**Background**
A firm hires out small camera drones to indoor racing halls and flying schools. Beginners fly them through video goggles and hit walls, floors and nets all day. The firm needs a ready-built, one-cell ducted FPV drone (a "whoop") that it can repair at the counter.

**Goals**
- 75 mm class, measured diagonally between rotor axes, with 40 mm propellers guarded against walls.
- Full thrust of at least three times the flying weight, and three minutes of mixed flying on a charge.
- Dry mass up to 30 g.
- Camera tilt adjustable from level to 40° up.
- Motors, propellers, camera, control board and outer parts replaceable without soldering.
- The firm changes its camera model about once a year. That should alter as little of the drone as possible.
- Factory cost up to 70 euros, with the parts that crashes wear out cheap to replace.

**Constraints**
- 2,000 drones a year.
- Fits a case pocket of 110 x 110 x 45 mm, antenna included, with the battery lead tucked in.
- Flies on the firm's cells: 580 mAh, 3.8 V nominal, 4.35 V full, 20 A (76 W), 14 g, 70 x 15 x 6.5 mm, with an A30 plug. Their width varies from 14.5 to 15.5 mm, and old cells swell to 7 mm thick. A cell goes in without tools, can be shifted to balance the drone, and stays put under five times its own weight.
- Takes 14 mm nano cameras with M2 side threads, and control boards with the 25.5 mm square hole pattern.
- Analogue 5.8 GHz video and 2.4 GHz control, to suit the firm's goggles and radios.
- Bears a 30 N thumb on its top.
- Used indoors at 5 to 35 °C.
- The maker is a small model-aircraft and electronics firm with assembly benches, 3D printers and machine tools. Its suppliers cover sheet metal, castings, circuit boards, plastic and rubber moulding, springs and catalogue parts.

# The design

**What 40 g asks of the rotors**

With a 14 g cell and about 26 g of drone, the flying weight is 40 g, or 0.39 N. Three times that is 1.2 N, or 0.3 N per rotor. The cell's 20 A gives each motor 5 A.

I choose bought 1002 brushless motors of 24,000 rpm/V, driving the propellers directly. Brushed motors cost less, but their brushes wear out too soon for daily hire. The torque constant is 60/(2π x 24,000) = 0.40 mN·m/A, so 5 A gives 2.0 mN·m and a 6 A peak gives 2.4. Four such peaks would draw 24 A from a 20 A cell, so the firmware still needs a cap on the sum.

I expect a 40 mm two-blade propeller to take 2.4 mN·m at 55,000 rpm. Torque goes with speed squared, so 2.0 mN·m is reached at about 50,000 rpm. That needs 2.1 V of back-EMF and 5 A x 0.23 ohm (winding, leads and switches) = 1.15 V, or 3.2 V in all, which a charged cell can give under load. The shaft power is 10.5 W. If 40% of it becomes ideal lift power, the disc gives about 0.38 N, and four give 3.8 times the flying weight. The 40% needs a thrust stand to confirm it.

Two small ball bearings carry each shaft, and a washer and clip under the lower one take the thrust.

**Four ducts with a board in the gap**

A 75 mm diagonal puts the rotors on a 53 mm square. The duct bore is 42.6 mm, which leaves at least 1.3 mm at the blade tips, so a small dent in the band doesn't stop a blade. With lips of 45.8 mm the plan is 98.8 mm square.

Diagonally opposite ducts leave about 30.4 mm between them. A 29 mm board fits there only when turned by 45°, with its corners in the gaps between neighbouring ducts. Set square to the ducts, its corners would reach 20.5 mm from the centre, while the duct walls begin at 15.2 mm. It would have to sit above the propellers or below the ducts, and the drone would grow taller. Turned, it lies at 12.4 mm, with 0.7 mm to the ducts.

The cell lies under the board, along the flight direction, and the camera sits above.

**One frame, because crashes wear it out**

A carbon plate with separate guards means more pieces, more screws and a stiff plate that passes on every blow. A printed frame needs no mould, but its cost recurs with every spare. At 2,000 a year plus spares, the cost aim favours a single moulding that holds ducts, motor seats, board posts and cell cradle. Polypropylene bends where stiffer plastics crack. Polycarbonate would also raise its estimated 4.7 g to about 6.2 g.

The mould opens up and down without slides, so the duct and cradle walls have about 1° of draft. Walls are mostly 0.9 to 1 mm. Each motor seat hangs on four round struts that taper from 2.2 to 1.7 mm. At 0.5 N of thrust, a strut takes 0.125 N over 16.4 mm. Even with all of that moment at the thin end, the stress is 2.05 N·mm / 0.48 mm³ = 4.3 MPa, far below polypropylene's yield of about 30 MPa. Crash loads are still to be worked out.

**Holding a cell that varies by a millimetre**

A rubber band would hold any cell, but bands get lost at a hire counter. A rigid tray would be loose on a 14.5 mm cell or jam on a 15.5 mm one. Instead, the cradle's side walls bow inward to about 14 mm apart and act as leaf springs, each moved about 0.5 mm by a 15 mm cell. An arch under each leaf frees it from the floor.

I estimate a hold of 0.8 N on the narrowest cell, against the 0.69 N that five times its weight asks. Above the floor there are 7.3 mm, so a cell swollen to 7 mm still goes in. Ramps inside the nose and tail posts lead it under them. There is no end stop, so the pilot can slide the cell to balance the drone.

**Keeping the gyro quiet and the camera firm**

The board floats on four silicone dampers that slide over pins on the frame. The canopy's feet stop on the pins and squeeze the dampers by only 0.4 mm. The canopy is thus fixed to the frame while the board stays soft. Dampers this small can't filter the rotors' own tones, about 400 Hz in a hover and 900 Hz at full speed, so the firmware's notch filters must.

The camera tilts between two cheeks of the canopy, clamped by two M2 screws. With 10 N of clamping and a friction of 0.2, the two faces hold 2 x 0.2 x 10 N x 1.7 mm = 6.8 mN·m. The camera weighs 1.8 g. Even with its weight 5 mm off the axis, it needs only 0.09 mN·m for each g of acceleration.

**A canopy that can change every year**

Because the camera changes, its mount is a separate piece. A mould would need slides for the cheeks and slots, and would soon be out of date, so the canopy is printed. Hard TPU would take a blow better. I choose PA12 sintered from powder because it needs no supports inside the dome, and because it bears the 120 °C at which the antenna's sleeve is shrunk.

**Electronics and leads**

One FR4 board, 1 mm thick and packed on both sides, carries the processor, gyro, receiver, video transmitter and four motor drivers. A second board would add mass, height and plugs.

Motor leads end in 1.25 mm plugs underneath. The battery leads are 1.6 mm thick and are pressed into 1.4 mm slots on the tail bridge, so a light pull on the plug doesn't reach the solder. The plug is too big for the gap beside the tail post, and leads threaded under the bridge would need soldering at each change of board or frame. The slots are therefore open at the top, and the board lifts out with leads and plug attached. A spare board comes with both. The video antenna runs along the tail of a cable tie that loops through the canopy's rear leg.

**Assembly and repair**

1. Each motor goes on its seat, with three screws from below.
2. The board, with sockets, dampers, camera lead, battery leads and battery plug fitted, drops over the pins. The battery leads are pressed into their slots, and the motors are plugged in from below.
3. The camera is screwed into the canopy, which then goes on with four tapping screws.
4. The camera lead is plugged in at the camera, because a duct blocks the plug at the board.
5. The antenna, tie and sleeve follow, and last the propellers, pressed on.

The rear canopy screw lies under the antenna, which bends aside. A new canopy also needs a new tie and sleeve.

**Check against the brief**

- **Class and propellers:** met, with 75 mm and 40 mm. The ducts' outer sides stand above the tips. The rim is lower only on the quarter facing the board, where the tips run partly above it.
- **Case pocket:** met, with 98.8 x 98.8 x 38.8 mm within 110 x 110 x 45 mm and the battery lead tucked in.
- **Dry mass:** 26 g estimated; to be weighed.
- **Thrust:** 3.8 times the flying weight estimated; to be tested.
- **Flight time:** to be tested. Three minutes allow an average of 0.58 Ah x 60/3 = 11.6 A, and a hover should take about 6 A.
- **Tilt:** met, from -3° to 45° against 0° to 40°.
- **Cell:** size range and swelling met by the cradle's shape (16 x 7.3 mm for cells up to 15.5 x 7 mm); grip to be tested. A 15.5 mm cell strains the leaves by an estimated 1.1%, close to the 1.2% from which polypropylene springs back, so the grip may fade; longer leaves would lower the strain, and taller ones would make up for the grip that this costs. In a hard crash the cell slides; if tests show it coming out, it needs a stop.
- **Camera and board patterns:** met, with 14.2 mm between the cheeks and posts on a 25.5 mm square.
- **Yearly camera change:** met for 14 mm cameras. It alters the canopy with its tie and sleeve, and the camera lead if the new plug differs.
- **Video and control links:** both are on the board; range to be tested.
- **Repair without soldering:** met for motors, propellers, camera, canopy, control board and frame, since the board lifts out with its battery leads and plug attached. Whether the open slots keep these leads clear of the propellers in a crash has to be tested.
- **30 N thumb:** to be tested; I estimate 10 MPa in the canopy, which yields at about 42. The stress in the frame under it remains to be calculated.
- **Indoor temperatures:** to be tested, mainly for the cell's grip.
- **Cost:** not costed. Parts, mould and labour must be priced against the 70 euros before release. The one-piece moulded frame, the canopy without a mould, and the catalogue motors, camera and propellers serve it.

Two weak spots remain. The canopy is less tough than one in TPU: by estimate, a crown-first fall of much over 20 cm onto a hard floor makes it yield. Beginners will drop it further, so it needs a thicker crown and legs, or TPU and a sleeve that shrinks at less heat. And the motor plugs are rated at 1 A but carry about 1.5 A in a hover and up to 6 A for seconds, so their heating must be tested, and unless their maker allows this load, larger plugs must replace them.

design.py (build123d, millimetres) builds the pieces and their assembly, and ends with product, the parts list, where each made piece names the folder of its shop programs. Its other words: bodies: what moves as one, the first standing still; joins: how the copies of a body hold; joints: a tree, each at 0 in the pose drawn; holds_by: the pair that keeps a setting, or hand, or load; cables: drawn only; order: each copy with the way it comes from, and how far; show: about six seconds of the product at work; in_place: wound, tied or threaded where it sits; yearly: how many are made in a year; spec: the ratings, loads, sizes and flows of such a product; turn: leaves its place by turning; drives: what moves each axis; tools: tool points with their payload; balances: it walks, flies, swims or balances. Part 1 of 2:

FILE: design.py
"""A one-cell, 75 mm ducted FPV whoop with 40 mm propellers. The nose points to -x, the left side to -y."""
from math import cos, radians, sin, tan

from build123d import *


# Layout
ARM = 26.5  # rotor axes from the centre, each way
POST_AT = 18  # whoop board pattern, 25.5 square, turned 45 degrees
SEAT_TOP = 6
BOARD_Z, BOARD_T = 12.4, 1
BOARD_TOP = BOARD_Z + BOARD_T
FOOT_Z, FOOT_TOP = 14.7, 20.2
PIVOT_X, PIVOT_Z = -4.2, 29
TILT, TILT_LEAST, TILT_MOST = 11, -3, 45

# Frame: ducts
DUCT_R, WALL = 21.3, 0.9
DUCT_Z, DUCT_TOP, RIM_LOW = 10.6, 16, 14.7
LIP_R, LIP_T, LIP_Z, FLARE_Z = 22.9, 0.8, 15.7, 13.6
DRAFT = tan(radians(1))
LOW_PAST, LOW_SHORT = 7, 8  # degrees by which the lowered quarter passes a bridge, and stops short of the nose bridge
RAMP_X = (-23.4, -19.5)
STRUT_ROOT, STRUT_D, STRUT_ARC = 2.2, 1.7, [(3.8, 5.35), (13, 7), (DUCT_R, 10.7)]
NUB_D = 1.9  # stands out of the band no further than strips from the mould
EJECTOR_D, EJECTOR_R, EJECTOR_Z = 1.3, 18, 10
PAD_AT, PAD_ARC, PAD_H = 246, 4, 0.3  # small pad under each band, beside the cradle
SEAT_R, SEAT_T, SEAT_REACH, SEAT_BLEND = 4.9, 1.8, 7.5, 6
SEAT_BORE, SEAT_HOLE = 3.2, 1.6
# Frame: bridges and posts
BRIDGE_IN, BRIDGE_OUT, BRIDGE_TOP = 25.4, 27.1, 13
BRIDGE_BAY = (4.6, 2.6)  # half axes of the bay outside a bridge
PIP_AT, PIP_D = 24.4, 1  # on the rib, just inside each bridge
NOSE_X, NOSE_W, NOSE_T, NOSE_BAY = -26.5, 3.2, 1.2, 6
NOSE_BOSS_D, NOSE_BOSS_TOP, NOSE_HOLE = 3.6, 16.9, 1.4
RIB_W, RIB_Z = 1.2, 9.7
KEEL_Z = 8.4  # ribs and ties deepen toward their post
POST_D, POST_Z, POST_TOP = 4.2, 8.3, 10.8
PIN_D, PILOT_D, PILOT_DEEP = 2.8, 1.1, 5.1
TIE_REACH, TIE_TOP = 6.5, 12
SIDE_RIB = [(19, KEEL_Z), (22, KEEL_Z), (27.5, RIB_Z), (27.5, 10.9), (26, 10.9), (26, 12.6), (22, 12.6), (21.1, POST_TOP), (19, POST_TOP)]
NOSE_RIB = [(19, KEEL_Z), (21.6, KEEL_Z), (22.8, 11.8), (24, 13.8), (25.5, 14.9), (25.5, 15.9), (23, 15), (21.5, 12.2), (21.1, POST_TOP), (19, POST_TOP)]
SKID_X, SKID_ANGLE = (12.8, 16.5), 28  # a ramp inside the nose and tail posts leads the cell under them
COMB_Y, COMB_PITCH, COMB_SLOT, COMB_Z = -0.9, 2.2, 1.4, 14.8  # two slots on the tail bridge, open at the top, pinch the battery leads
# Frame: cradle for a 580 mAh stick cell, 70 x 15 x 6.5; the posts leave it 0.8 to swell
CELL_W, BAY_W = 15, 16
# Each side wall bows in between the straps, as a leaf spring; the two hold a cell 14.5 to 15.5 wide with 0.8 to 3 N
LEAF_T, LEAF_HALF, LEAF_LAND, LEAF_TOP, LEAF_SQUEEZE = 1, 8.3, 1.5, 7, 0.5
LEAF_Z = 3  # an arch under each leaf frees it from the straps
NOTCH = (8.6, 9.5)  # half widths, below and above, of the opening over each leaf
CRADLE_FLOOR, CRADLE_END, CRADLE_KNEE, CRADLE_TOP = 11.3, 14.1, 3.6, 10.8
STRAP_T, SPINE_W, STRAP_BLEND, LEAD_IN = 1, 3, 1.2, 0.4  # the floor is two straps and a spine
WING_FROM, WING_ARC, WING_CORNER, BEAD_D = 218.5, 17.5, 1.2, 1.6
FORK_AT, FORK_R, FORK_Z = (12.1, 9.2), 0.9, 1.6  # a bead fills the fork between wing and side wall, and runs out below it
WING_BLEND = 2  # into the duct's lower edge, where the board's load enters the cradle

# Propeller 1610: x along the blade, y and z of its trailing and leading edges, and its thickness
PROP_R, HUB_D, HUB_H, PROP_Z = 20, 5.1, 4.6, 13.4
HUB_TIGHT = 0.01  # the round bore grips the 1.5 shaft over 4 mm, with about 45 N and 30 mN m
BLADE = [(1.2, -0.9, 0.8, 1.3, 2.8, 1.1), (4, -0.9, 0.7, 3.5, 3.5, 0.85), (7, -0.7, 0.7, 5.1, 3.9, 0.65), (10, -0.6, 0.8, 5.8, 3.9, 0.55),
         (13.5, -0.6, 0.9, 5.6, 3.4, 0.5), (17, -1, 1, 4.7, 2.8, 0.4), (20.5, -1.7, 1.2, 3.2, 1.9, 0.35)]
CAMBER, TRAILING_T = 0.05, 0.12
AEROFOIL = [(0, 0), (0.2, 0.5), (0.45, 0.85), (0.7, 1), (0.9, 0.8)]  # share of the thickness, by the share of the chord from the trailing edge

# Motor 1002, from its mounting face
BELL_D, BELL_Z, RING_TOP, CAP_RIM, CAP_TOP = 13.2, 2.7, 5.6, 6.3, 7
RING_T, AIR_GAP = 0.45, 0.15
SPOKE_W, SPOKE_GAP, CAP_HUB, CAP_WINDOW = 0.75, 1.3, 4.6, 11
STATOR_D, STACK_Z, STACK_H, TEETH, POLES = 10, 3.1, 2, 9, 12
TOOTH_W, SHOE_T, YOKE_D, COIL_T = 0.8, 0.35, 5.8, 0.55
TUBE_D, BASE_T, LOBE_D = 4.8, 1.7, 2.8
MOTOR_PCD, MOTOR_THREAD, MOTOR_SCREW_L = 6.6, 1.4, 3.5  # three M1.4 on the usual whoop circle
SHAFT_D, SHAFT_TOP, GROOVE_D = 1.5, 11.8, 1.1  # the usual 1.5 shaft of this motor size
BEARING_D, BEARING_W, BEARING_SPLIT, BEARING_Z = 4, 2, 2.4, (0.6, 3.6)  # 681X ZZ
WASHER_T, CLIP_T, CLIP_D = 0.2, 0.25, 2.6
LEAD_R, LEAD_Z = 6.2, 1.1  # where the three leads leave their sleeve
MOTOR_KV, FULL_RPM, PEAK_AMPS = 24000, 55000, 6
WINDING_OHMS, LEAD_OHMS = 0.14, 0.03  # from phase to phase

# Flight controller and dampers
BOARD_SIDE, BOARD_LOBE, BOARD_HOLE = 29, 2.7, 3.7
DAMPER_D, DAMPER_SQUEEZE = 4.6, 0.4  # the canopy's foot stops on the pin with the rubber squeezed by an eighth; notch filters in the firmware take out the rotors' own tones
MOTOR_SOCKET_AT, MOTOR_PITCH, SOCKET_PIN_HOLE = (5.1, 13.1), 1.25, 0.5  # Molex PicoBlade
MOTOR_SOCKET, MOTOR_PLUG, SOCKET_OFFSET = (5.5, 3.2, 4.2), (4.3, 2.2, 3.2), 0.45
PLUG_GRIP, PLUG_TIGHT = 1, 0.02  # what stands out for the fingers, and the friction fit in each socket
CAMERA_SOCKET_AT, CAMERA_PITCH = (-14.7, -4), 1  # middle of the mouth, JST SH
CAMERA_SOCKET, CAMERA_PLUG = (5, 4.2, 2.9), (4, 3, 1.8)
UFL_AT, UFL_TURN, UFL_D, UFL_H, UFL_TAIL = (-8.6, 6.6), 250, 2, 1.25, 3.4  # Hirose U.FL
TOWER_AT, TOWER = (0, 11.8), (3, 3, 4)
USB_AT, USB_SOCKET, USB_MOUTH = (9.9, 7.4), (6, 2.9, 4.25), (5, 1.8, 3)  # upright, keyed JST SH port for the usual whoop USB adapter
BATTERY_PADS, BATTERY_HOLE = {"plus": (8.2, -9.4), "minus": (11.2, -6.4)}, 1.8

# Canopy
DOME_R, DOME_Z, SHELL, SKIRT_Z = 13.5, 25.3, 1.3, 18.6
LEG_T, JAMB_AT = 2.8, (-7.2, 5.6)  # nylon gives less than TPU does, so the legs thicken inward, and most beside the lens
NAPE_R, NAPE_X = 13.1, -2.5  # a hollow set forward carries that thickness up the rear leg
CHEEK_Y, CHEEK_BACK, CHEEK_Z, CHEEK_HOLE = 8.5, -1.7, 24, 2.2
CHEEK_BLEND, CHEEK_BLEND_Z = 3, 31.2
CHEEK_PLAY, CHEEK_LEAD = 0.1, 0.5  # beside and round each of the camera's ears, and the lead-in for them
NEST_X, NEST_Z = -5.3, 26  # the jambs reach back round the ears and stop them in line with the screw holes
FLANK = [(-2.5, CHEEK_Y), (1.5, 7.8), (5.5, 6.3), (9.5, 4.6), (14.5, 3.7)]
HEM_T, HEM_X = 1.9, 2.7  # the dome is thicker beside and behind the room that the camera's board sweeps
ARM_EDGE = [(-11, 30), (-8.6, 27.7), (-5.5, 26.9), (-2.8, 26.6), (0, 24.5), (1.7, 21), (2, 18)]  # from the side
ARCH = [(-8.3, 18), (-7.9, 21.4), (-5.6, 23.8), (-1.5, 25), (2.9, 24.6), (5.9, 22.5), (7.5, 20), (7.8, 18)]  # along the diagonal
CHIN = [(0, 17), (1.9, 17), (2.1, 21.2), (4.6, 23.2), (7.5, 25.5), (0, 25.5)]  # from the front: the front leg keeps this width through the wall
VENT, VENT_CORNER = [(-3.9, 4.1), (4.6, 4.1), (-0.5, 5.9), (-4.6, 5.9)], (0.8, 0.4)
ROLL_BAR_X, ROLL_BAR = (-7.5, -2.5), [(2, 35.3), (7.5, 31.6), (7.5, 39)]  # an arch from cheek to cheek under the web between window and vents
WINDOW_W, WINDOW_FROM, WINDOW_TO, BROW_W, BROW_H = 10.8, 5, 41, 1.2, 0.7
FOOT_D, FOOT_HOLE, TAB_W = 3.8, 1.7, 3.5
TAB = [(POST_AT, FOOT_TOP), (14.6, FOOT_TOP), (12.9, 21.6), (12.4, 21.6), (12.4, SKIRT_Z), (13.8, SKIRT_Z), (16.3, 16.3), (POST_AT, 16.3)]
HEEL = [(12.5, 3.6), (13, 3.6), (14.2, 2.2), (16, 1.6)]
SLOT_W, SLOT_LOW, SLOT_HIGH = 3, (23, 25.8), (32.9, 35.6)
CANOPY_SCREW_L = 10

# Camera, 14 mm nano size with M2 side threads, from its pivot
CAMERA_W, CAMERA_CORNER, EAR_D = 14, 2, 4.6
PLATE_X, SENSOR_X, SENSOR_T = 2.4, 4.6, 0.8
HOLDER_D, HOLDER_X, BARREL_D, LENS_D, LENS_X, LENS_RING, GLASS_D = 8.8, -2.4, 7, 9.6, -7.8, 2.2, 6.4
CAMERA_THREAD, CAMERA_SCREW_L = 2, 4
REAR_SOCKET, REAR_SOCKET_AT = (2.4, 7, 3.6), (-1.5, 3.8)
REAR_MOUTH = (SENSOR_X + SENSOR_T + REAR_SOCKET[0] / 2, REAR_SOCKET_AT[0] + REAR_SOCKET[1] / 2, REAR_SOCKET_AT[1])
REAR_PLUG, REAR_PITCH = (1.5, 3, 2.7), 0.8  # the lead unplugs here, through the canopy's right opening

# Video antenna, its cable tie and sleeve
TIE_W, TIE_T, TAIL_Z, TAIL_END = 2.5, 1, 24.7, 46
HEAD_X, HEAD_L, HEAD_W, HEAD_Z = 14, 3.4, 4, (24.2, 27.8)
ANTENNA_Z, BALUN_D, BALUN_X, COAX_D, ANTENNA_END = 23.7, 2, (19, 32), 0.9, 45  # the dipole inside the sleeve
SLEEVE = [(17.8, 4.8, 22.3, 28.2, 0.9), (19.2, 3.7, 22.3, 26.5, 1.3), (34, 3.6, 22.3, 26.3, 1.3), (39, 3.5, 22.8, 26.2, 1.2), (46.8, 3.9, 22.9, 26.1, 1.2)]  # x, width, from z, to z, corner

# Battery plug, keyed two-pole A30 type
PLUG_W, PLUG_T, PLUG_L, PLUG_KEY, PLUG_PITCH = 6.4, 3.8, 8, 0.8, 2.6
CUP_D, CUP_L, SHRINK_D, SHRINK_L, BATTERY_WIRE = 1.7, 3, 2.5, 7, 1.6
PLUG_AT, PLUG_HEADING, PLUG_DROOP, PLUG_ROLL = (55.3, -27.5), 251, 28, 8

# Leads
MOTOR_WIRE, TWIST, PLUG_BEND = 0.65, 8, 2.6
MOTOR_ROUTE = [(17, 19.7, 6.5), (12.4, 18.2, 5.1), (9.8, 16.8, 4.6)]
CAMERA_WIRE, CAMERA_LOOP = 0.6, 2
CAMERA_ROUTE = [((5, 9, 26.6), (0.3, 0.7, 0.7)), ((5.8, 9.4, 23.5), (0.4, 1, 0)), ((1.8, 8.6, 18.8), (-0.3, 1, -0.3)), ((-5, 4.4, 18.4), (-0.7, 0.8, 0)), ((-9.6, -3.1, 18.2), (-0.5, 0.85, 0))]
COAX_ROUTE = [(-11.8, -1.8, 17.2), (-12, -7.4, 18.3), (-7.4, -10.2, 20.2), (-0.5, -8.6, 21.2), (6, -2.8, 22.4), (11.5, 0, ANTENNA_Z)]
OVER_Z = BRIDGE_TOP + BATTERY_WIRE / 2 + 0.05  # the battery leads lie close over the tail bridge, then pass outside the duct, so that they lift out with the board
BATTERY_ROUTE = {"plus": [(11, -9.4, 15.3), (13.8, -7.1, 15.1), (18, -4.85, 13.6), (21.6, -3.7, 13.7), (BRIDGE_IN, COMB_Y - COMB_PITCH, OVER_Z), (28.6, COMB_Y - COMB_PITCH, OVER_Z), (36.6, -5.2, 11.4), (45.2, -10.8, 8.8), (52.3, -17, 8.6)],
                 "minus": [(14.4, -4.5, 15.6), (18, -3.5, 15.1), (21.8, -2, 14.4), (BRIDGE_IN, COMB_Y, OVER_Z), (28.6, COMB_Y, OVER_Z), (37.3, -3.2, 11.9), (46.3, -9, 9.9), (53.9, -15.8, 10.4)]}

# name, side of x, side of y, sense from above, angles of the propeller and of the bell
ROTORS = [("front left", -1, -1, 1, 0, -40), ("rear left", 1, -1, -1, 14, -55), ("rear right", 1, 1, 1, -5, -118), ("front right", -1, 1, -1, 7, -30)]
UP = (Align.CENTER, Align.CENTER, Align.MIN)
DOWN = (Align.CENTER, Align.CENTER, Align.MAX)


def polar(r, angle, z=0):
    return Vector(r * cos(radians(angle)), r * sin(radians(angle)), z)


def inward(sx, sy):
    """The direction from a rotor toward the centre, in degrees."""
    return {(1, 1): 225, (-1, 1): 315, (-1, -1): 45, (1, -1): 135}[sx, sy]


def radial(angle):
    """The upright plane through the z axis at that angle."""
    return Plane((0, 0, 0), polar(1, angle), polar(1, angle - 90))


def duct(nose):
    """A duct on the right side about its own axis, with its struts, motor seat and cradle wing. The board lies toward -x, -y."""
    low_from, low_to = 180 - LOW_PAST, 270 + (-LOW_SHORT if nose else LOW_PAST)
    outer, lean = DUCT_R + WALL, DRAFT * (FLARE_Z - DUCT_Z)
    with BuildPart() as part:
        with BuildSketch(radial(low_to)):  # band with its flared lip
            with BuildLine():
                Polyline((DUCT_R + lean, FLARE_Z), (DUCT_R, DUCT_Z), (outer, DUCT_Z), (outer + lean, FLARE_Z))
                TangentArc((outer + lean, FLARE_Z), (LIP_R, LIP_Z), tangent=(DRAFT, 1))
                RadiusArc((LIP_R, LIP_Z), (LIP_R - 0.3, DUCT_TOP), -0.31)
                Line((LIP_R - 0.3, DUCT_TOP), (LIP_R - LIP_T, DUCT_TOP))
                TangentArc((DUCT_R + lean, FLARE_Z), (LIP_R - LIP_T, DUCT_TOP), tangent=(DRAFT, 1))
            make_face()
        revolve(axis=Axis.Z, revolution_arc=360 - (low_to - low_from))
        top = LIP_Z + 0.1 if nose else RIM_LOW
        with BuildSketch(radial(low_from)):  # the lowered quarter beside the board
            Polygon((DUCT_R, DUCT_Z), (outer + 0.1, DUCT_Z), (outer + 0.1 - DRAFT * (top - DUCT_Z), top), (DUCT_R + 1.5 * DRAFT * (top - DUCT_Z), top), align=None)
        revolve(axis=Axis.Z, revolution_arc=low_to - low_from)
        if nose:
            start, end = (-x - ARM for x in RAMP_X)
            with BuildSketch(Plane.XZ):  # its rim climbs to the nose bridge
                Polygon((start - 0.2, LIP_Z + 0.2), (-LIP_R, LIP_Z + 0.2), (-LIP_R, RIM_LOW), (end, RIM_LOW), align=None)
            extrude(amount=LIP_R, dir=(0, -1, 0), mode=Mode.SUBTRACT)
            with BuildSketch(radial(low_from)):
                with Locations((DUCT_R, RIM_LOW)):
                    Rectangle(4, 2, align=(Align.CENTER, Align.MIN))
            revolve(axis=Axis.Z, revolution_arc=2 * LOW_PAST, mode=Mode.SUBTRACT)
        with BuildSketch(Plane.XY.offset(SEAT_TOP - SEAT_T)) as seat:
            Circle(SEAT_R)
            with PolarLocations(0, 2, 0, 180):
                Rectangle(2 * SEAT_REACH, STRUT_ROOT + 0.1)
            fillet(seat.vertices().filter_by(lambda v: abs(Vector(v.X, v.Y).length - SEAT_R) < 0.01 and min(abs(v.X), abs(v.Y)) > 0.1), SEAT_BLEND / 2)
        extrude(amount=SEAT_T)
        with BuildPart(mode=Mode.PRIVATE) as strut:
            with BuildLine(Plane.XZ) as path:
                ThreePointArc(*STRUT_ARC)
            for t in (0, 0.25, 0.5, 0.75, 1):
                with BuildSketch(Plane(path.line @ t, (path.line % t).cross(Vector(0, 1, 0)), path.line % t)):
                    Circle((STRUT_ROOT + t * (STRUT_D - STRUT_ROOT)) / 2)
            loft()
            with Locations((DUCT_R + 0.17, 0, STRUT_ARC[-1][1] + 0.1)):  # its end shows as a nub on the band
                Sphere(NUB_D / 2, rotation=(0, 0, 180))
            with Locations((EJECTOR_R, 0, EJECTOR_Z)):
                Cylinder(EJECTOR_D / 2, 0.9, align=DOWN)
        with PolarLocations(0, 4):
            add(strut.part)
        with BuildSketch(radial(PAD_AT - PAD_ARC / 2)):
            with Locations((DUCT_R + 0.1, DUCT_Z)):
                Rectangle(WALL - 0.1, PAD_H, align=(Align.MIN, Align.MAX))
        revolve(axis=Axis.Z, revolution_arc=PAD_ARC)
        with Locations((0, 0, SEAT_TOP)):
            Cylinder(SEAT_R, 1, align=UP, mode=Mode.SUBTRACT)
            Cylinder(SEAT_BORE / 2, 2 * SEAT_T, align=DOWN, mode=Mode.SUBTRACT)
            with PolarLocations(MOTOR_PCD / 2, 3, inward(1, 1) + 60):
                Cylinder(SEAT_HOLE / 2, 2 * SEAT_T, align=DOWN, mode=Mode.SUBTRACT)
        with BuildPart(mode=Mode.PRIVATE) as wing:  # down to the cradle
            thin, half = DRAFT * (DUCT_Z - CRADLE_KNEE), DUCT_R * sin(radians(WING_ARC / 2))
            with BuildSketch(radial(WING_FROM - 5)):
                Polygon((DUCT_R + thin, CRADLE_KNEE), (outer + 0.1 - thin, CRADLE_KNEE), (outer + 0.1, DUCT_Z), (DUCT_R, DUCT_Z), align=None)
            revolve(axis=Axis.Z, revolution_arc=WING_ARC + 10)
            with BuildSketch(radial(WING_FROM + WING_ARC / 2 + 90)) as outline:
                side = [(half - thin, CRADLE_KNEE), (half + thin / 2, DUCT_Z + 0.1), (2 * half, DUCT_Z + 0.1), (2 * half, RIM_LOW)]
                Polygon(*side, *[(-x, z) for x, z in reversed(side)], align=None)
                fillet(outline.vertices().group_by(Axis.Y)[1].sort_by(Axis.X)[1:3], WING_BLEND)
                fillet(outline.vertices().group_by(Axis.Y)[0].sort_by(Axis.X)[0], WING_CORNER)
            extrude(amount=LIP_R, both=True, mode=Mode.INTERSECT)
        add(wing.part)
        with Locations(polar(DUCT_R + 0.2, WING_FROM + WING_ARC / 2, CRADLE_KNEE + 0.3)):
            Cone(BEAD_D / 2 - 0.2, BEAD_D / 2 - 0.1, CRADLE_TOP - CRADLE_KNEE - 0.3, align=UP)
    return part.part


def bridge():
    """The tie between two ducts, on the +x side."""
    with BuildPart() as part:
        with BuildSketch(Plane.XY.offset(DUCT_Z)):
            with Locations((BRIDGE_IN, 0)):
                Rectangle(BRIDGE_OUT - BRIDGE_IN + BRIDGE_BAY[1] - 0.6, 10, align=(Align.MIN, Align.CENTER))
            with Locations((BRIDGE_OUT + BRIDGE_BAY[1], 0)):
                Ellipse(BRIDGE_BAY[1], BRIDGE_BAY[0], mode=Mode.SUBTRACT)
            with Locations((ARM, ARM), (ARM, -ARM)):
                Circle(DUCT_R + WALL / 2, mode=Mode.SUBTRACT)
        extrude(amount=BRIDGE_TOP - DUCT_Z)
        with Locations((PIP_AT, 0, BRIDGE_TOP)):
            Cylinder(PIP_D / 2, 0.6, align=DOWN)
    return part.part


def comb():
    """Three teeth on the tail bridge. The battery leads are pressed down between them, so that a pull on the plug doesn't reach the solder."""
    with BuildPart() as part:
        with BuildPart(mode=Mode.PRIVATE) as tooth:
            with BuildSketch(Plane.XZ):
                Polygon((BRIDGE_IN + 0.05, BRIDGE_TOP - 0.1), (BRIDGE_OUT - 0.05, BRIDGE_TOP - 0.1), (BRIDGE_OUT - 0.5, COMB_Z), (BRIDGE_IN + 0.3, COMB_Z), align=None)
            extrude(amount=(COMB_PITCH - COMB_SLOT) / 2, both=True)
            chamfer(tooth.edges().group_by(Axis.Z)[-1].filter_by(Axis.X), 0.2)
        with Locations((0, COMB_Y - COMB_PITCH / 2)):
            with GridLocations(0, COMB_PITCH, 1, 3):
                add(tooth.part)
    return part.part


def skid():
    """The ramp inside a post on the +x side."""
    tip, root = SKID_X
    with BuildPart() as part:
        with BuildSketch(Plane.XZ):
            Polygon((root, POST_Z), (root, POST_TOP), (tip, POST_TOP), (tip, POST_Z + (root - tip) * tan(radians(SKID_ANGLE))), align=None)
        extrude(amount=WALL / 2, both=True)
    return part.part


def post(rib):
    """A board post on the +x side, with its ties to both ducts and its rib to the bridge."""
    with BuildPart() as part:
        with BuildSketch(Plane.XZ):
            Polygon(*rib, align=None)
        extrude(amount=RIB_W, both=True)
        with BuildSketch(Plane.YZ.offset(POST_AT)):  # the rib's draft
            lean = DRAFT * (DUCT_TOP - POST_Z)
            Polygon((RIB_W / 2 - lean / 2, POST_Z), (RIB_W / 2 + lean / 2, DUCT_TOP), (-RIB_W / 2 - lean / 2, DUCT_TOP), (lean / 2 - RIB_W / 2, POST_Z), align=None)
        extrude(amount=ARM, dir=(1, 0, 0), mode=Mode.INTERSECT)
        with BuildSketch(Plane.YZ.offset(POST_AT)):
            half = [(TIE_REACH / 2, KEEL_Z), (TIE_REACH, RIB_Z), (TIE_REACH, TIE_TOP), (TIE_REACH - 1.5, TIE_TOP), (DAMPER_D / 2 + 0.3, POST_TOP)]
            Polygon(*half, *[(-y, z) for y, z in reversed(half)], align=None)
        extrude(amount=RIB_W / 2, both=True)
        with Locations((POST_AT, 0, POST_Z)):
            Cone(POST_D / 2 - 0.3, POST_D / 2, POST_TOP - POST_Z, align=UP)
        with Locations((POST_AT, 0, POST_TOP)):
            Cone(PIN_D / 2 + 0.04, PIN_D / 2, FOOT_Z - POST_TOP, align=UP)
        chamfer(part.edges().filter_by(GeomType.CIRCLE).group_by(Axis.Z)[-1], 0.2)
        with Locations((POST_AT, 0, FOOT_Z)):
            Cone(PILOT_D / 2 - 0.03, PILOT_D / 2 + 0.03, PILOT_DEEP, align=DOWN, mode=Mode.SUBTRACT)
    return part.part


def side_wall(out):
    """In plan, the line that lies so far outside the inner face of the cradle's right wall."""
    half = [(LEAF_LAND, CELL_W / 2 - LEAF_SQUEEZE + out), (LEAF_HALF, BAY_W / 2 + out), (CRADLE_END + 1, BAY_W / 2 + out)]
    return [*((-x, y) for x, y in reversed(half)), *half]


def cradle():
    lean = DRAFT * CRADLE_TOP
    with BuildPart() as wall:
        for z, out in ((0, 0), (CRADLE_TOP, lean)):
            with BuildSketch(Plane.XY.offset(z)):
                Polygon(*side_wall(out), *reversed(side_wall(out + LEAF_T)), align=None)
        loft(ruled=True)
        with BuildSketch(Plane.XZ):
            half = [(CRADLE_FLOOR, 0), (CRADLE_END - 0.1, CRADLE_KNEE), (CRADLE_END, CRADLE_TOP), (NOTCH[1], CRADLE_TOP), (NOTCH[0], LEAF_TOP)]
            Polygon(*half, *[(-x, z) for x, z in reversed(half)], align=None)
        extrude(amount=BAY_W, both=True, mode=Mode.INTERSECT)
        with BuildSketch(Plane.XZ) as arch:
            Rectangle(2 * LEAF_HALF, LEAF_Z, align=(Align.CENTER, Align.MIN))
            fillet(arch.vertices().group_by(Axis.Y)[-1], STRAP_BLEND)
        extrude(amount=BAY_W, both=True, mode=Mode.SUBTRACT)
    with BuildPart() as part:
        with BuildSketch(Plane.XZ):
            half = [(CRADLE_FLOOR, 0), (CRADLE_FLOOR, STRAP_T - LEAD_IN), (CRADLE_FLOOR - 2 * LEAD_IN, STRAP_T)]
            Polygon(*half, *[(-x, z) for x, z in reversed(half)], align=None)
        extrude(amount=BAY_W, both=True)
        with BuildSketch():
            Polygon(*[(x, -y) for x, y in side_wall(LEAF_T / 2)], *reversed(side_wall(LEAF_T / 2)), align=None)
        extrude(amount=STRAP_T, mode=Mode.INTERSECT)
        with BuildSketch() as window:
            with Locations((0, SPINE_W / 2)):
                Rectangle(2 * LEAF_HALF, BAY_W / 2, align=(Align.CENTER, Align.MIN))
            fillet(window.vertices().group_by(Axis.Y)[0], STRAP_BLEND)
            mirror(about=Plane.XZ)
        extrude(amount=STRAP_T, mode=Mode.SUBTRACT)
        add([wall.part, wall.part.mirror(Plane.XZ)])
        with GridLocations(2 * FORK_AT[0], 2 * FORK_AT[1], 2, 2):
            with Locations((0, 0, CRADLE_KNEE + 0.2)):
                Cone(FORK_R, FORK_R + lean / 2, CRADLE_TOP - CRADLE_KNEE - 0.2, align=UP)
                Cone(0.3, FORK_R, CRADLE_KNEE + 0.2 - FORK_Z, align=DOWN)
    return part.part


def make_frame():
    rear, front = duct(False).moved(Pos(ARM, ARM)), duct(True).moved(Pos(ARM, ARM)).mirror(Plane.YZ)
    tie, side_post, nose_post, ramp, teeth, tray = bridge(), post(SIDE_RIB), post(NOSE_RIB), skid(), comb(), cradle()
    with BuildPart() as frame:
        add([rear, front, rear.mirror(Plane.XZ), front.mirror(Plane.XZ)])
        with PolarLocations(0, 3, -90, 270):
            add(tie)
            add(side_post)
        with BuildSketch(Plane.XY.offset(DUCT_TOP - NOSE_T)):  # nose bridge
            with Locations((NOSE_X, 0)):
                Rectangle(NOSE_W + 2.4, 10)
                with GridLocations(NOSE_W + 2 * NOSE_BAY - 0.8, 0, 2, 1):
                    Circle(NOSE_BAY, mode=Mode.SUBTRACT)
            with Locations((-ARM, ARM), (-ARM, -ARM)):
                Circle(DUCT_R + WALL + 0.1, mode=Mode.SUBTRACT)
        extrude(amount=NOSE_T)
        add(nose_post.rotate(Axis.Z, 180))
        with Locations((NOSE_X, 0, NOSE_BOSS_TOP)):
            Cylinder(NOSE_BOSS_D / 2, 2.4, align=DOWN)
        with Locations((NOSE_X - NOSE_BOSS_D / 2 + 0.3, 0, DUCT_TOP - 0.2)):
            Cylinder(RIB_W / 2, 2.6, align=DOWN)
        with Locations((NOSE_X, 0, NOSE_BOSS_TOP)):
            CounterSinkHole(NOSE_HOLE / 2, NOSE_HOLE / 2 + 0.3, 4, 90)
        with PolarLocations(0, 2):
            add(ramp)
        add([teeth, tray])
    return frame.part


def make_propeller_ccw():
    with BuildPart() as blade:
        for x, y0, z0, y1, z1, thick in BLADE:
            tail, nose = Vector(y0, z0), Vector(y1, z1)
            mean = Edge.make_three_point_arc(tail, (tail + nose) / 2 + Vector(z0 - z1, y1 - y0) * CAMBER, nose)
            under, over = ([mean @ t + (mean % t).cross(Vector(0, 0, side)) * max(share * thick, TRAILING_T) / 2 for t, share in AEROFOIL] for side in (1, -1))
            with BuildSketch(Plane.YZ.offset(x)):
                with BuildLine():
                    Spline(*under, nose, *reversed(over))
                    Line(over[0], under[0])
                make_face()
        loft()
        Cylinder(PROP_R, 4 * HUB_H, rotation=(0, 0, 90), mode=Mode.INTERSECT)
    with BuildPart() as propeller:
        Cylinder(HUB_D / 2, HUB_H, align=UP, rotation=(0, 0, 90))
        fillet(propeller.edges().group_by(Axis.Z)[-1], 1.1)
        fillet(propeller.edges().group_by(Axis.Z)[0], 0.3)
        with PolarLocations(0, 2):
            add(blade.part)
        Cylinder((SHAFT_D - HUB_TIGHT) / 2, HUB_H, align=UP, mode=Mode.SUBTRACT)
        Cone(SHAFT_D / 2 + 0.25, SHAFT_D / 2 - 0.05, 0.3, align=UP, mode=Mode.SUBTRACT)  # lead-in
    return propeller.part


def make_propeller_cw():
    other = make_propeller_ccw()
    with BuildPart() as propeller:
        add(other)
        mirror(about=Plane.XZ, mode=Mode.REPLACE)
    return propeller.part


def ball(radius):
    """The dome on its upright skirt."""
    with BuildPart() as part:
        with BuildSketch(radial(45 + 90 * 3)):
            with BuildLine():
                Polyline((0, DOME_Z + radius), (0, SKIRT_Z), (radius, SKIRT_Z), (radius, DOME_Z))
                TangentArc((radius, DOME_Z), (0, DOME_Z + radius), tangent=(0, 1))
            make_face()
        revolve(axis=Axis.Z)
    return part.part


def lens_sweep(width, low=WINDOW_FROM):
    """The room that a barrel of that width sweeps as the camera tilts."""
    way, spread = radians((low + WINDOW_TO) / 2), radians((WINDOW_TO - low) / 2)
    plane = Plane((PIVOT_X, 0, PIVOT_Z), (sin(way), 0, cos(way)), (-cos(way), 0, sin(way)))
    with BuildPart() as part:
        for far in (2.5, 12):
            with BuildSketch(plane.offset(far)):
                SlotOverall(2 * far * tan(spread) + width / cos(spread), width)
        loft()
    return part.part


def make_canopy():
    outside, inside, proud = ball(DOME_R), ball(DOME_R - SHELL), ball(DOME_R + BROW_H)
    window, surround, relief = lens_sweep(WINDOW_W), lens_sweep(WINDOW_W + 2 * BROW_W), lens_sweep(WINDOW_W - 0.2, 2 * TILT_LEAST)
    nape, thick = ball(NAPE_R).moved(Pos(NAPE_X, 0)), ball(DOME_R - HEM_T)
    with BuildPart() as hollow:
        with BuildSketch(Plane.XY.offset(SKIRT_Z)):
            with Locations((HEM_X - DOME_R, 0)):
                RectangleRounded(2 * DOME_R, CAMERA_W + 2 * CHEEK_PLAY, CAMERA_CORNER)
        extrude(amount=2 * DOME_R)
        add(thick)
        add(nape, mode=Mode.INTERSECT)
    with BuildPart() as brow:  # the raised rim of the lens window
        add(proud)
        add(surround, mode=Mode.INTERSECT)
        fillet(brow.edges(Select.NEW), BROW_H - 0.1)
    with BuildPart() as cheek:  # what stays inside the right cheek
        with Locations((CHEEK_BACK, CAMERA_W / 2 + CHEEK_PLAY, CHEEK_Z)):
            Box(DOME_R, DOME_R, DOME_R + 2, align=(Align.MAX, Align.MIN, Align.MIN))
        chamfer(cheek.faces().sort_by(Axis.Y)[0].edges().sort_by(Axis.Z)[0], CHEEK_LEAD)
        with BuildSketch(Plane.XZ.offset(-CAMERA_W / 2 - CHEEK_PLAY)):  # its rear edge curves into the dome
            with Locations((CHEEK_BACK, CHEEK_BLEND_Z)):
                Rectangle(CHEEK_BLEND, 2 * CHEEK_BLEND, align=(Align.MIN, Align.MIN))
                with Locations((CHEEK_BLEND, 0)):
                    Circle(CHEEK_BLEND, mode=Mode.SUBTRACT)
        extrude(amount=CHEEK_BLEND, dir=(0, 1, 0))
        with BuildSketch(Plane.XZ.offset(-JAMB_AT[1])):
            with Locations((NEST_X, NEST_Z)):
                Rectangle(DOME_R / 2, DOME_R, align=(Align.MAX, Align.MIN))
            with Locations((PIVOT_X, PIVOT_Z)):
                Circle(EAR_D / 2 + CHEEK_PLAY, mode=Mode.SUBTRACT)
        extrude(amount=CHEEK_Y - JAMB_AT[1], dir=(0, 1, 0))
    with BuildPart() as room:
        with BuildSketch(Plane.XY.offset(SKIRT_Z)):
            Circle(DOME_R - LEG_T)
        extrude(amount=2 * DOME_R)
        with Locations((JAMB_AT[0] - DOME_R / 2, 0, CHEEK_Z - 1)):
            with GridLocations(0, 2 * JAMB_AT[1] + DOME_R, 1, 2):
                Box(DOME_R, DOME_R, DOME_R, align=UP, mode=Mode.SUBTRACT)
        add(hollow.part, mode=Mode.INTERSECT)
        add(relief)
        with Locations((0, 0, SLOT_LOW[0] + 1)):  # channel for the cable tie
            Box(DOME_R, SLOT_W - 0.2, SLOT_HIGH[1] - SLOT_LOW[1], align=(Align.MIN, Align.CENTER, Align.MIN))
        add(inside, mode=Mode.INTERSECT)
        add([cheek.part, cheek.part.mirror(Plane.XZ)], mode=Mode.SUBTRACT)
        with BuildSketch(Plane.YZ.offset(ROLL_BAR_X[0])):
            Polygon(*ROLL_BAR, *[(-y, z) for y, z in reversed(ROLL_BAR)], align=None)
        extrude(amount=ROLL_BAR_X[1] - ROLL_BAR_X[0], dir=(1, 0, 0), mode=Mode.SUBTRACT)
    with BuildPart() as flank:  # all that lies beside the cheek and above the side arm
        with BuildSketch():
            with BuildLine():
                Spline(*FLANK, tangents=[(1, 0), (1, -0.1)])
                Polyline(FLANK[-1], (FLANK[-1][0], 15), (-15, 15), (-15, CHEEK_Y), FLANK[0])
            make_face()
        extrude(amount=41, dir=(0, 0, 1))
        with BuildSketch(Plane.XZ):
            with BuildLine():
                Spline(*ARM_EDGE)
                Polyline(ARM_EDGE[-1], (16, ARM_EDGE[-1][1]), (16, 40), (ARM_EDGE[0][0], 40), ARM_EDGE[0])
            make_face()
        extrude(amount=16, dir=(0, 1, 0), mode=Mode.INTERSECT)
    with BuildPart() as arch:  # between the front foot and a side foot
        with BuildSketch(Plane(polar(7, 135), polar(1, 45), polar(1, -45))):
            with BuildLine():
                Spline(*ARCH)
                Line(ARCH[-1], ARCH[0])
            make_face()
        extrude(amount=9, dir=polar(1, 135))
        with BuildSketch(Plane.YZ):
            Polygon(*CHIN, align=None)
        extrude(amount=2 * DOME_R, dir=(-1, 0, 0), mode=Mode.SUBTRACT)
    with BuildPart() as vent:
        with BuildSketch(Plane.XY.offset(SLOT_HIGH[0])) as outline:
            with BuildLine():
                Polyline(VENT[3], VENT[0], VENT[1])
                ThreePointArc(*VENT[1:])
            make_face()
            fillet(outline.vertices().sort_by(Axis.X)[:2], VENT_CORNER[0])
            fillet(outline.vertices().sort_by(Axis.X)[-1], VENT_CORNER[1])
        extrude(amount=8, dir=(0, 0, 1))
    with BuildPart() as foot:
        with BuildSketch(Plane.XZ) as tab:
            Polygon(*TAB, align=None)
            fillet(tab.vertices().filter_by(lambda v: 13 < v.X < 15), 1.5)
        extrude(amount=TAB_W / 2, both=True)
        with Locations((POST_AT, 0, FOOT_Z)):
            Cylinder(FOOT_D / 2, FOOT_TOP - FOOT_Z, align=UP)
            Cylinder(FOOT_HOLE / 2, FOOT_TOP - FOOT_Z, align=UP, mode=Mode.SUBTRACT)
    with BuildPart() as canopy:
        add(outside)
        add(brow.part)
        add([room.part, window], mode=Mode.SUBTRACT)
        for cut in (flank.part, arch.part, vent.part):
            add([cut, cut.mirror(Plane.XZ)], mode=Mode.SUBTRACT)
        with PolarLocations(0, 4):
            add(foot.part)
        with BuildSketch(Plane.XY.offset(SKIRT_Z)):  # the rear leg blends into its foot
            Polygon(*[(x, side * y) for side, way in ((1, 1), (-1, -1)) for x, y in HEEL[::way]], align=None)
        extrude(amount=FOOT_TOP - SKIRT_Z - 0.1, dir=(0, 0, 1))
        with BuildSketch(Plane.YZ.offset(6)):  # slots for the antenna's cable tie
            for low, high in (SLOT_LOW, SLOT_HIGH):
                with Locations((0, (low + high) / 2)):
                    RectangleRounded(SLOT_W, high - low, 0.2)
        extrude(amount=DOME_R, mode=Mode.SUBTRACT)
        with Locations((PIVOT_X, 0, PIVOT_Z)):
            Cylinder(CHEEK_HOLE / 2, 2 * CHEEK_Y, rotation=(90, 0, 0), mode=Mode.SUBTRACT)
    return canopy.part


def make_damper():
    """From the post's shoulder up; drawn at its free height, so the canopy's foot squeezes it."""
    low, high, top = BOARD_Z - POST_TOP, BOARD_TOP - POST_TOP, FOOT_Z - POST_TOP + DAMPER_SQUEEZE
    with BuildPart() as damper:
        with BuildSketch(Plane.XZ) as section:
            Polygon((PIN_D / 2, 0), (DAMPER_D / 2 - 0.1, 0), (DAMPER_D / 2, low), (BOARD_HOLE / 2, low), (BOARD_HOLE / 2, high),
                    (DAMPER_D / 2, high), (DAMPER_D / 2 - 0.1, top), (PIN_D / 2, top), align=None)
            fillet(section.vertices().filter_by(lambda v: abs(v.X - DAMPER_D / 2 + 0.1) < 0.01), 0.3)
        revolve(axis=Axis.Z)
    return damper.part


def motor_socket_place(sx, sy):
    """The middle pin on the board's underside; x runs along the board's edge, y inward."""
    return Location(Plane((sx * MOTOR_SOCKET_AT[0], sy * MOTOR_SOCKET_AT[1], 0), polar(1, inward(sx, sy) + 90), (0, 0, -1)))


def make_flight_controller():
    with BuildPart() as board:
        with BuildSketch():
            Rectangle(BOARD_SIDE, BOARD_SIDE, rotation=45)
            with PolarLocations(POST_AT + 1, 4):
                Rectangle(4, 4, align=(Align.MIN, Align.CENTER), mode=Mode.SUBTRACT)
            with PolarLocations(POST_AT, 4):
                Circle(BOARD_LOBE)
                Circle(BOARD_HOLE / 2, mode=Mode.SUBTRACT)
            with Locations(*[(motor_socket_place(sx, sy) * Pos(k * MOTOR_PITCH, 0)).position for _, sx, sy, *_ in ROTORS for k in (-1, 0, 1)]):
                Circle(SOCKET_PIN_HOLE / 2, mode=Mode.SUBTRACT)
            with Locations(*BATTERY_PADS.values()):
                Circle(BATTERY_HOLE / 2, mode=Mode.SUBTRACT)
        extrude(amount=BOARD_T)
    return board.part


# The motor's parts, all about its mounting face; the leads leave along +x
def ring(outer, inner, z, high):
    with BuildPart() as part:
        with BuildSketch(Plane.XY.offset(z)):
            Circle(outer / 2)
            Circle(inner / 2, mode=Mode.SUBTRACT)
        extrude(amount=high)
    return part.part


def make_motor_base():
    top = BEARING_Z[1] + BEARING_W
    with BuildPart() as base:
        with BuildSketch() as outline:
            Circle(TUBE_D / 2 + 0.3)
            with PolarLocations(MOTOR_PCD / 2, 3, 60):
                Circle(LOBE_D / 2)
        extrude(amount=BASE_T)
        Cylinder(TUBE_D / 2, top, align=UP)
        Cylinder(TUBE_D / 2 + 0.15, STACK_Z, align=UP)  # the stator's shoulder
        with PolarLocations(MOTOR_PCD / 2, 3, 60):
            Cylinder(MOTOR_THREAD / 2, BASE_T, align=UP, mode=Mode.SUBTRACT)
        Cylinder(BEARING_D / 2 - 0.4, top, align=UP, mode=Mode.SUBTRACT)
        Cylinder(BEARING_D / 2, BEARING_Z[0] + BEARING_W, align=UP, mode=Mode.SUBTRACT)
        with Locations((0, 0, BEARING_Z[1])):
            Cylinder(BEARING_D / 2, BEARING_W, align=UP, mode=Mode.SUBTRACT)
    return base.part


def make_stator_core():
    with BuildPart() as core:
        with BuildSketch(Plane.XY.offset(STACK_Z)):
            Circle(STATOR_D / 2)
            Circle(STATOR_D / 2 - SHOE_T, mode=Mode.SUBTRACT)
            with PolarLocations(STATOR_D / 2, TEETH, 180 / TEETH):
                Rectangle(2, 0.7, mode=Mode.SUBTRACT)
            with PolarLocations(0, TEETH):
                Rectangle(STATOR_D / 2 - SHOE_T / 2, TOOTH_W, align=(Align.MIN, Align.CENTER))
            Circle(YOKE_D / 2)
            Circle(TUBE_D / 2, mode=Mode.SUBTRACT)
        extrude(amount=STACK_H)
    return core.part


def make_stator_winding():
    start, end = YOKE_D / 2 + 0.05, STATOR_D / 2 - SHOE_T - 0.15
    with BuildPart() as coil:
        with BuildSketch(Plane.YZ.offset(start)):
            with Locations((0, STACK_Z + STACK_H / 2)):
                RectangleRounded(TOOTH_W + 2 * COIL_T, STACK_H + 2 * COIL_T, COIL_T + 0.2)
        extrude(amount=end - start)
        fillet(coil.faces().filter_by(Axis.X).edges(), 0.25)
        with Locations((0, 0, STACK_Z)):
            Box(STATOR_D, TOOTH_W, STACK_H, align=UP, mode=Mode.SUBTRACT)
    links = ring(YOKE_D + 1.2, YOKE_D + 0.5, STACK_Z - COIL_T - 0.2, 0.4)
    with BuildPart() as winding:
        with PolarLocations(0, TEETH):
            add(coil.part)
        add(links)  # the turns that run from coil to coil
    return winding.part


def make_motor_lead_sleeve():
    with BuildPart() as sleeve:
        with BuildSketch(Plane.YZ.offset(YOKE_D / 2)):
            with Locations((0, LEAD_Z)):
                RectangleRounded(2.2, 1.7, 0.7)
        extrude(amount=LEAD_R - YOKE_D / 2)
        with Locations((YOKE_D / 2 + 0.5, 0, STACK_Z - COIL_T - 0.2)):
            Box(0.8, 1.4, 0.9, align=DOWN)
    return sleeve.part


def make_bearing_outer_ring():
    return ring(BEARING_D, BEARING_SPLIT + 0.06, 0, BEARING_W)


def make_bearing_inner_ring():
    return ring(BEARING_SPLIT, SHAFT_D, 0, BEARING_W)


def make_motor_washer():
    return ring(BEARING_SPLIT, SHAFT_D + 0.05, BEARING_Z[0] - WASHER_T, WASHER_T)


def make_motor_clip():
    with BuildPart() as clip:
        with BuildSketch(Plane.XY.offset(BEARING_Z[0] - WASHER_T - CLIP_T)):
            Circle(CLIP_D / 2)
            Circle(GROOVE_D / 2, mode=Mode.SUBTRACT)
            Rectangle(CLIP_D, GROOVE_D - 0.2, align=(Align.MIN, Align.CENTER), mode=Mode.SUBTRACT)
        extrude(amount=CLIP_T)
    return clip.part


def make_motor_shaft():
    groove = ring(CLIP_D, GROOVE_D, BEARING_Z[0] - WASHER_T - CLIP_T, CLIP_T)
    with BuildPart() as shaft:
        with Locations((0, 0, SHAFT_TOP)):
            Cylinder(SHAFT_D / 2, SHAFT_TOP + 0.4, align=DOWN)
        chamfer(shaft.edges().filter_by(GeomType.CIRCLE), 0.15)
        add(groove, mode=Mode.SUBTRACT)
    return shaft.part


def make_rotor_ring():
    return ring(BELL_D, BELL_D - 2 * RING_T, BELL_Z, RING_TOP - BELL_Z)


def make_rotor_magnets():
    arcs = ring(BELL_D - 2 * RING_T, STATOR_D + 2 * AIR_GAP, STACK_Z - 0.2, STACK_H + 0.4)
    with BuildPart() as magnets:
        add(arcs)
        with PolarLocations(BELL_D / 2 - RING_T - 0.2, POLES):  # twelve arcs in a bed of glue
            Box(2, 0.5, 2 * CAP_TOP, align=(Align.MAX, Align.CENTER, Align.CENTER), mode=Mode.SUBTRACT)
    return magnets.part


def make_bell_cap():
    seat, under = PROP_Z - SEAT_TOP, CAP_RIM - 0.3
    with BuildPart() as cap:
        with BuildSketch(Plane.XZ):
            Polygon((SHAFT_D / 2, RING_TOP), (BEARING_SPLIT / 2, RING_TOP), (BEARING_SPLIT / 2, under + 0.2), (CAP_WINDOW / 2, under), (CAP_WINDOW / 2, RING_TOP),
                    (BELL_D / 2, RING_TOP), (BELL_D / 2, CAP_RIM - 0.45), (BELL_D / 2 - 0.45, CAP_RIM), (CAP_WINDOW / 2 + 0.3, CAP_RIM + 0.3),
                    (BEARING_SPLIT / 2 + 0.3, CAP_TOP), (BEARING_SPLIT / 2 + 0.3, seat), (SHAFT_D / 2, seat), align=None)
        revolve(axis=Axis.Z)
        for z, across in ((RING_TOP, CAP_WINDOW), (CAP_RIM, BELL_D)):  # windows between three pairs of spokes, which stand proud of the rim
            with BuildSketch(Plane.XY.offset(z)) as windows:
                Circle(across / 2)
                with PolarLocations(0, 3):
                    with Locations((0, (SPOKE_GAP + SPOKE_W) / 2), (0, -(SPOKE_GAP + SPOKE_W) / 2)):
                        Rectangle(BELL_D, SPOKE_W, align=(Align.MIN, Align.CENTER), mode=Mode.SUBTRACT)
                Circle(CAP_HUB / 2, mode=Mode.SUBTRACT)
                fillet(windows.vertices().filter_by(lambda v: Vector(v.X, v.Y).length < CAP_WINDOW / 2 + 0.01), 0.35)
            extrude(amount=CAP_TOP, mode=Mode.SUBTRACT)
    return cap.part


def screw(d, length, head_d, head_h, point, socket=0):
    """A pan or button head screw, with a cross recess or a hexagon socket."""
    with BuildPart() as part:
        Cylinder(head_d / 2, head_h, align=UP)
        fillet(part.edges().group_by(Axis.Z)[-1], head_h * 0.6)
        Cylinder(d / 2, length, align=DOWN)
        chamfer(part.edges().group_by(Axis.Z)[0], point)
        with BuildSketch(Plane.XY.offset(head_h)):
            if socket:
                RegularPolygon(socket / 2, 6, major_radius=False)
            else:
                with PolarLocations(0, 2, 0, 180):
                    Rectangle(head_d * 0.6, 0.35)
        extrude(amount=-head_h * 0.65, mode=Mode.SUBTRACT)
    return part.part


def make_motor_screw():
    return screw(MOTOR_THREAD, MOTOR_SCREW_L, 2.5, 0.6, 0.15)


def make_canopy_screw():
    return screw(MOTOR_THREAD, CANOPY_SCREW_L, 2.9, 1, 0.4)


def make_camera_screw():
    return screw(CAMERA_THREAD, CAMERA_SCREW_L, 3.5, 1.3, 0.2, socket=1.3)


# The camera's parts, about its pivot; it looks along -x
def make_camera_housing():
    with BuildPart() as housing:
        with BuildSketch(Plane.YZ.offset(PLATE_X)):
            RectangleRounded(CAMERA_W, CAMERA_W - 1, CAMERA_CORNER + 0.5)
        extrude(amount=SENSOR_X - PLATE_X)
        with BuildSketch(Plane.XZ):  # ears
            Circle(EAR_D / 2)
            Rectangle(PLATE_X, EAR_D, align=(Align.MIN, Align.CENTER))
        extrude(amount=CAMERA_W / 2, both=True)
        with BuildSketch(Plane.YZ.offset(HOLDER_X)):
            Circle(HOLDER_D / 2)
        extrude(amount=PLATE_X - HOLDER_X)
        Cylinder(BARREL_D / 2, 3 * SENSOR_X, rotation=(0, 90, 0), mode=Mode.SUBTRACT)
        with Locations(Plane.XZ.offset(CAMERA_W / 2), Plane.XZ.offset(-CAMERA_W / 2)):
            Cylinder(CAMERA_THREAD / 2, 2 * 3.1, mode=Mode.SUBTRACT)
    return housing.part

def make_lens_barrel():
    with BuildPart() as barrel:
        with BuildSketch():
            Polygon((PLATE_X, 1.5), (PLATE_X, BARREL_D / 2), (HOLDER_X - 1.4, BARREL_D / 2), (HOLDER_X - 1.4, BARREL_D / 2 + 0.5), (LENS_X + LENS_RING, BARREL_D / 2 + 0.5),
                    (LENS_X + LENS_RING, LENS_D / 2), (LENS_X + 0.3, LENS_D / 2), (LENS_X, LENS_D / 2 - 0.3), (LENS_X, GLASS_D / 2 + 0.5), (LENS_X + 0.4, GLASS_D / 2),
                    (LENS_X + 1.6, GLASS_D / 2), (LENS_X + 1.6, 1.5), align=None)
        revolve(axis=Axis.X)
    return barrel.part


def make_lens_glass():
    with BuildPart() as glass:
        with BuildSketch():
            with BuildLine():
                Polyline((LENS_X + 0.6, GLASS_D / 2), (LENS_X + 1.6, GLASS_D / 2), (LENS_X + 1.6, 0), (LENS_X - 0.2, 0))
                TangentArc((LENS_X - 0.2, 0), (LENS_X + 0.6, GLASS_D / 2), tangent=(0, 1))
            make_face()
        revolve(axis=Axis.X)
    return glass.part


def make_sensor_board():
    with BuildPart() as board:
        with BuildSketch(Plane.YZ.offset(SENSOR_X)):
            RectangleRounded(CAMERA_W - 0.2, CAMERA_W - 0.2, CAMERA_CORNER)
        extrude(amount=SENSOR_T)
        with Locations((SENSOR_X, 0, 0)):  # the image sensor
            Box(0.6, 4.8, 4, align=(Align.MAX, Align.CENTER, Align.CENTER))
    return board.part


def make_camera_electronics():
    """The lead's socket and the picture processor, on the back of the sensor board."""
    back, flat = SENSOR_X + SENSOR_T, (Align.MIN, Align.CENTER, Align.CENTER)
    with BuildPart() as parts:
        with Locations((back, *REAR_SOCKET_AT)):
            Box(*REAR_SOCKET, align=flat)
        with Locations(REAR_MOUTH):
            Box(*REAR_PLUG, align=(Align.CENTER, Align.MAX, Align.CENTER), mode=Mode.SUBTRACT)
            with Locations((REAR_PLUG[0] / 2, 0)):  # keyway
                Box(0.5, REAR_PLUG[1], 1.1, align=(Align.CENTER, Align.MAX, Align.CENTER), mode=Mode.SUBTRACT)
        with Locations((back, 0.5, -1.5)):
            Box(0.9, 7.5, 7.5, align=flat)
        with Locations(*[(back, -4.6, -5 + 1.2 * k) for k in range(6)]):
            Box(0.6, 2.8, 0.6, align=flat)
    return parts.part


# Sockets and plugs
def make_motor_socket():
    with BuildPart() as socket:
        with Locations((0, SOCKET_OFFSET)):
            Box(*MOTOR_SOCKET, align=UP)
        with Locations((0, SOCKET_OFFSET, MOTOR_SOCKET[2])):
            Box(*MOTOR_PLUG, align=DOWN, mode=Mode.SUBTRACT)
            with Locations((0, MOTOR_PLUG[1] / 2)):  # keyway
                Box(2.4, 1.2, MOTOR_PLUG[2], align=DOWN, mode=Mode.SUBTRACT)
        with GridLocations(MOTOR_PITCH, 0, 3, 1):
            Cylinder(SOCKET_PIN_HOLE / 2 - 0.05, BOARD_T + 0.7, align=DOWN)
    return socket.part


def make_motor_plug():
    with BuildPart() as plug:
        with Locations((0, SOCKET_OFFSET, MOTOR_SOCKET[2])):
            Box(MOTOR_PLUG[0] + PLUG_TIGHT, *MOTOR_PLUG[1:], align=DOWN)
            chamfer(plug.edges().group_by(Axis.Z)[0], 0.3)
            Box(MOTOR_SOCKET[0] - 0.4, MOTOR_PLUG[1] + 0.6, PLUG_GRIP, align=UP)
            with Locations((0, MOTOR_PLUG[1] / 2)):  # key
                Box(2.3, 0.6, MOTOR_PLUG[2] - 0.5, align=DOWN)
    return plug.part


def make_camera_socket():
    """Its mouth faces -y."""
    with BuildPart() as socket:
        Box(*CAMERA_SOCKET, align=(Align.CENTER, Align.MIN, Align.MIN))
        with Locations((0, 0, CAMERA_SOCKET[2] / 2)):
            Box(*CAMERA_PLUG, align=(Align.CENTER, Align.MIN, Align.CENTER), mode=Mode.SUBTRACT)
            with Locations((0, 0, -0.4)):  # keyways
                Box(CAMERA_PLUG[0] + 0.5, CAMERA_PLUG[1], 0.6, align=(Align.CENTER, Align.MIN, Align.CENTER), mode=Mode.SUBTRACT)
    return socket.part


def make_camera_plug():
    with BuildPart() as plug:
        with Locations((0, 0, CAMERA_SOCKET[2] / 2)):
            Box(CAMERA_PLUG[0] + PLUG_TIGHT, *CAMERA_PLUG[1:], align=(Align.CENTER, Align.MIN, Align.CENTER))
            chamfer(plug.edges().group_by(Axis.Y)[-1], 0.3)
            Box(CAMERA_SOCKET[0], PLUG_GRIP, CAMERA_SOCKET[2] - 0.3, align=(Align.CENTER, Align.MAX, Align.CENTER))
            with Locations((0, 0, -0.4)):  # keys
                Box(CAMERA_PLUG[0] + 0.4, CAMERA_PLUG[1] - 0.5, 0.5, align=(Align.CENTER, Align.MIN, Align.CENTER))
    return plug.part


def make_camera_rear_plug():
    """It enters along -y."""
    inward_end = (Align.CENTER, Align.MAX, Align.CENTER)
    with BuildPart() as plug:
        Box(*REAR_PLUG[:2], REAR_PLUG[2] + PLUG_TIGHT, align=inward_end)
        chamfer(plug.edges().group_by(Axis.Y)[0], 0.3)
        Box(REAR_SOCKET[0] - 0.4, PLUG_GRIP, REAR_SOCKET[2], align=(Align.CENTER, Align.MIN, Align.CENTER))
        with Locations((REAR_PLUG[0] / 2, 0)):  # key
            Box(0.4, REAR_PLUG[1] - 0.5, 1, align=inward_end)
    return plug.part


def make_usb_socket():
    with BuildPart() as socket:
        Box(*USB_SOCKET, align=UP)
        with Locations((0, 0, USB_SOCKET[2])):
            Box(*USB_MOUTH, align=DOWN, mode=Mode.SUBTRACT)
            with Locations((0, 0.4)):  # keyways
                Box(USB_MOUTH[0] + 0.5, 0.6, USB_MOUTH[2], align=DOWN, mode=Mode.SUBTRACT)
        with Locations((0, -0.3, USB_SOCKET[2] - USB_MOUTH[2])):  # contacts
            with GridLocations(CAMERA_PITCH, 0, 4, 1):
                Box(0.2, 0.6, 2, align=UP)
    return socket.part


def make_antenna_socket():
    with BuildPart() as socket:
        Box(2.6, 2.6, 0.35, align=UP)
        Cylinder(UFL_D / 2, UFL_H, align=UP)
        chamfer(socket.edges().group_by(Axis.Z)[-1], 0.15)
    return socket.part


def make_antenna_plug():
    with BuildPart() as plug:
        with Locations((0, 0, 0.35)):
            Cylinder(UFL_D / 2 + 0.35, 1.9, align=UP)
        chamfer(plug.edges().group_by(Axis.Z)[-1], 0.25)
        with BuildSketch(Plane.YZ):  # crimp barrel
            with Locations((0, UFL_H + 0.4)):
                RectangleRounded(1.6, 1.3, 0.4)
        extrude(amount=UFL_TAIL)
        Cylinder((UFL_D - PLUG_TIGHT) / 2, UFL_H, align=UP, mode=Mode.SUBTRACT)
    return plug.part


def make_receiver_antenna():
    with BuildPart() as tower:
        Box(*TOWER, align=UP)
        fillet(tower.edges().filter_by(Axis.Z), 0.3)
        chamfer(tower.edges().group_by(Axis.Z)[-1], 0.15)
    return tower.part


# Video antenna, in the product's coordinates
def make_cable_tie():
    inner, high = DOME_R - SHELL, SLOT_HIGH[0]
    with BuildPart() as tie:
        with BuildSketch(Plane.XZ):
            with Locations((0, DOME_Z)):  # down the inside of the rear leg
                Circle(inner - 0.05)
                Circle(inner - 0.05 - TIE_T, mode=Mode.SUBTRACT)
            with Locations((0, TAIL_Z)):
                Rectangle(DOME_R, high + TIE_T - TAIL_Z, align=(Align.MIN, Align.MIN), mode=Mode.INTERSECT)
            with Locations((inner - TIE_T, TAIL_Z)):  # out through the head, as the antenna's splint
                Rectangle(TAIL_END - inner + TIE_T, TIE_T, align=(Align.MIN, Align.MIN))
            bend, back = 3.2, HEAD_X + 0.5
            with BuildLine():  # from the head up and in through the upper slot
                Polyline((back - bend, high), (8, high), (8, high + TIE_T), (back - bend, high + TIE_T))
                TangentArc((back - bend, high + TIE_T), (back + TIE_T, high - bend), tangent=(1, 0))
                Polyline((back + TIE_T, high - bend), (back + TIE_T, HEAD_Z[1]), (back, HEAD_Z[1]), (back, high - bend))
                TangentArc((back, high - bend), (back - bend, high), tangent=(0, 1))
            make_face()
        extrude(amount=TIE_W / 2, both=True)
        with BuildSketch(Plane.YZ.offset(HEAD_X)):
            with Locations((0, sum(HEAD_Z) / 2)):
                RectangleRounded(HEAD_W, HEAD_Z[1] - HEAD_Z[0], 0.5)
        extrude(amount=HEAD_L)
    return tie.part


def make_video_antenna():
    with BuildPart() as antenna:
        for d, start, end in ((COAX_D, HEAD_X, ANTENNA_END), (BALUN_D, *BALUN_X)):
            with BuildSketch(Plane.YZ.offset(start)):
                with Locations((0, ANTENNA_Z)):
                    Circle(d / 2)
            extrude(amount=end - start)
    return antenna.part


def make_antenna_sleeve():
    with BuildPart() as sleeve:
        for x, wide, low, high, corner in [(HEAD_X + 0.2, *SLEEVE[0][1:]), *SLEEVE]:
            with BuildSketch(Plane.YZ.offset(x)):
                with Locations((0, (low + high) / 2)):
                    RectangleRounded(wide, high - low, corner)
        loft(ruled=True)
        with BuildSketch(Plane.YZ.offset(HEAD_X)):
            with Locations((0, sum(HEAD_Z) / 2)):
                RectangleRounded(HEAD_W, HEAD_Z[1] - HEAD_Z[0], 0.5)
        extrude(amount=HEAD_L, mode=Mode.SUBTRACT)
        with Locations((HEAD_X, 0, HEAD_Z[1] - 0.5)):  # it parts round the strap
            Box(0.5 + TIE_T, TIE_W, 2, align=(Align.MIN, Align.CENTER, Align.MIN), mode=Mode.SUBTRACT)
        for d, end in ((BALUN_D, BALUN_X[1]), (COAX_D, SLEEVE[-1][0])):
            with BuildSketch(Plane.YZ.offset(HEAD_X)):
                with Locations((0, ANTENNA_Z)):
                    Circle(d / 2)
                    Rectangle(d * 0.8, TAIL_Z - ANTENNA_Z, align=(Align.CENTER, Align.MIN))
                with Locations((0, TAIL_Z)):
                    Rectangle(TIE_W, TIE_T, align=(Align.CENTER, Align.MIN))
            extrude(amount=end - HEAD_X, mode=Mode.SUBTRACT)
    return sleeve.part


# Battery plug: its back on z = 0, its mouth toward +z
def make_battery_plug():
    with BuildPart() as plug:
        with BuildSketch() as outline:
            Rectangle(PLUG_W, PLUG_T)
            chamfer(outline.vertices().group_by(Axis.X)[0].sort_by(Axis.Y)[0], PLUG_KEY)  # key
        extrude(amount=PLUG_L)
        with BuildSketch(Plane.XY.offset(PLUG_L)):
            add(outline.sketch)
            offset(amount=-0.55, kind=Kind.INTERSECTION)
            with GridLocations(PLUG_PITCH, 0, 2, 1):
                Circle(0.75, mode=Mode.SUBTRACT)
        extrude(amount=-5.5, mode=Mode.SUBTRACT)
        with GridLocations(PLUG_PITCH, 0, 2, 1):  # solder cups
            Cylinder(CUP_D / 2, CUP_L, align=DOWN)
    return plug.part
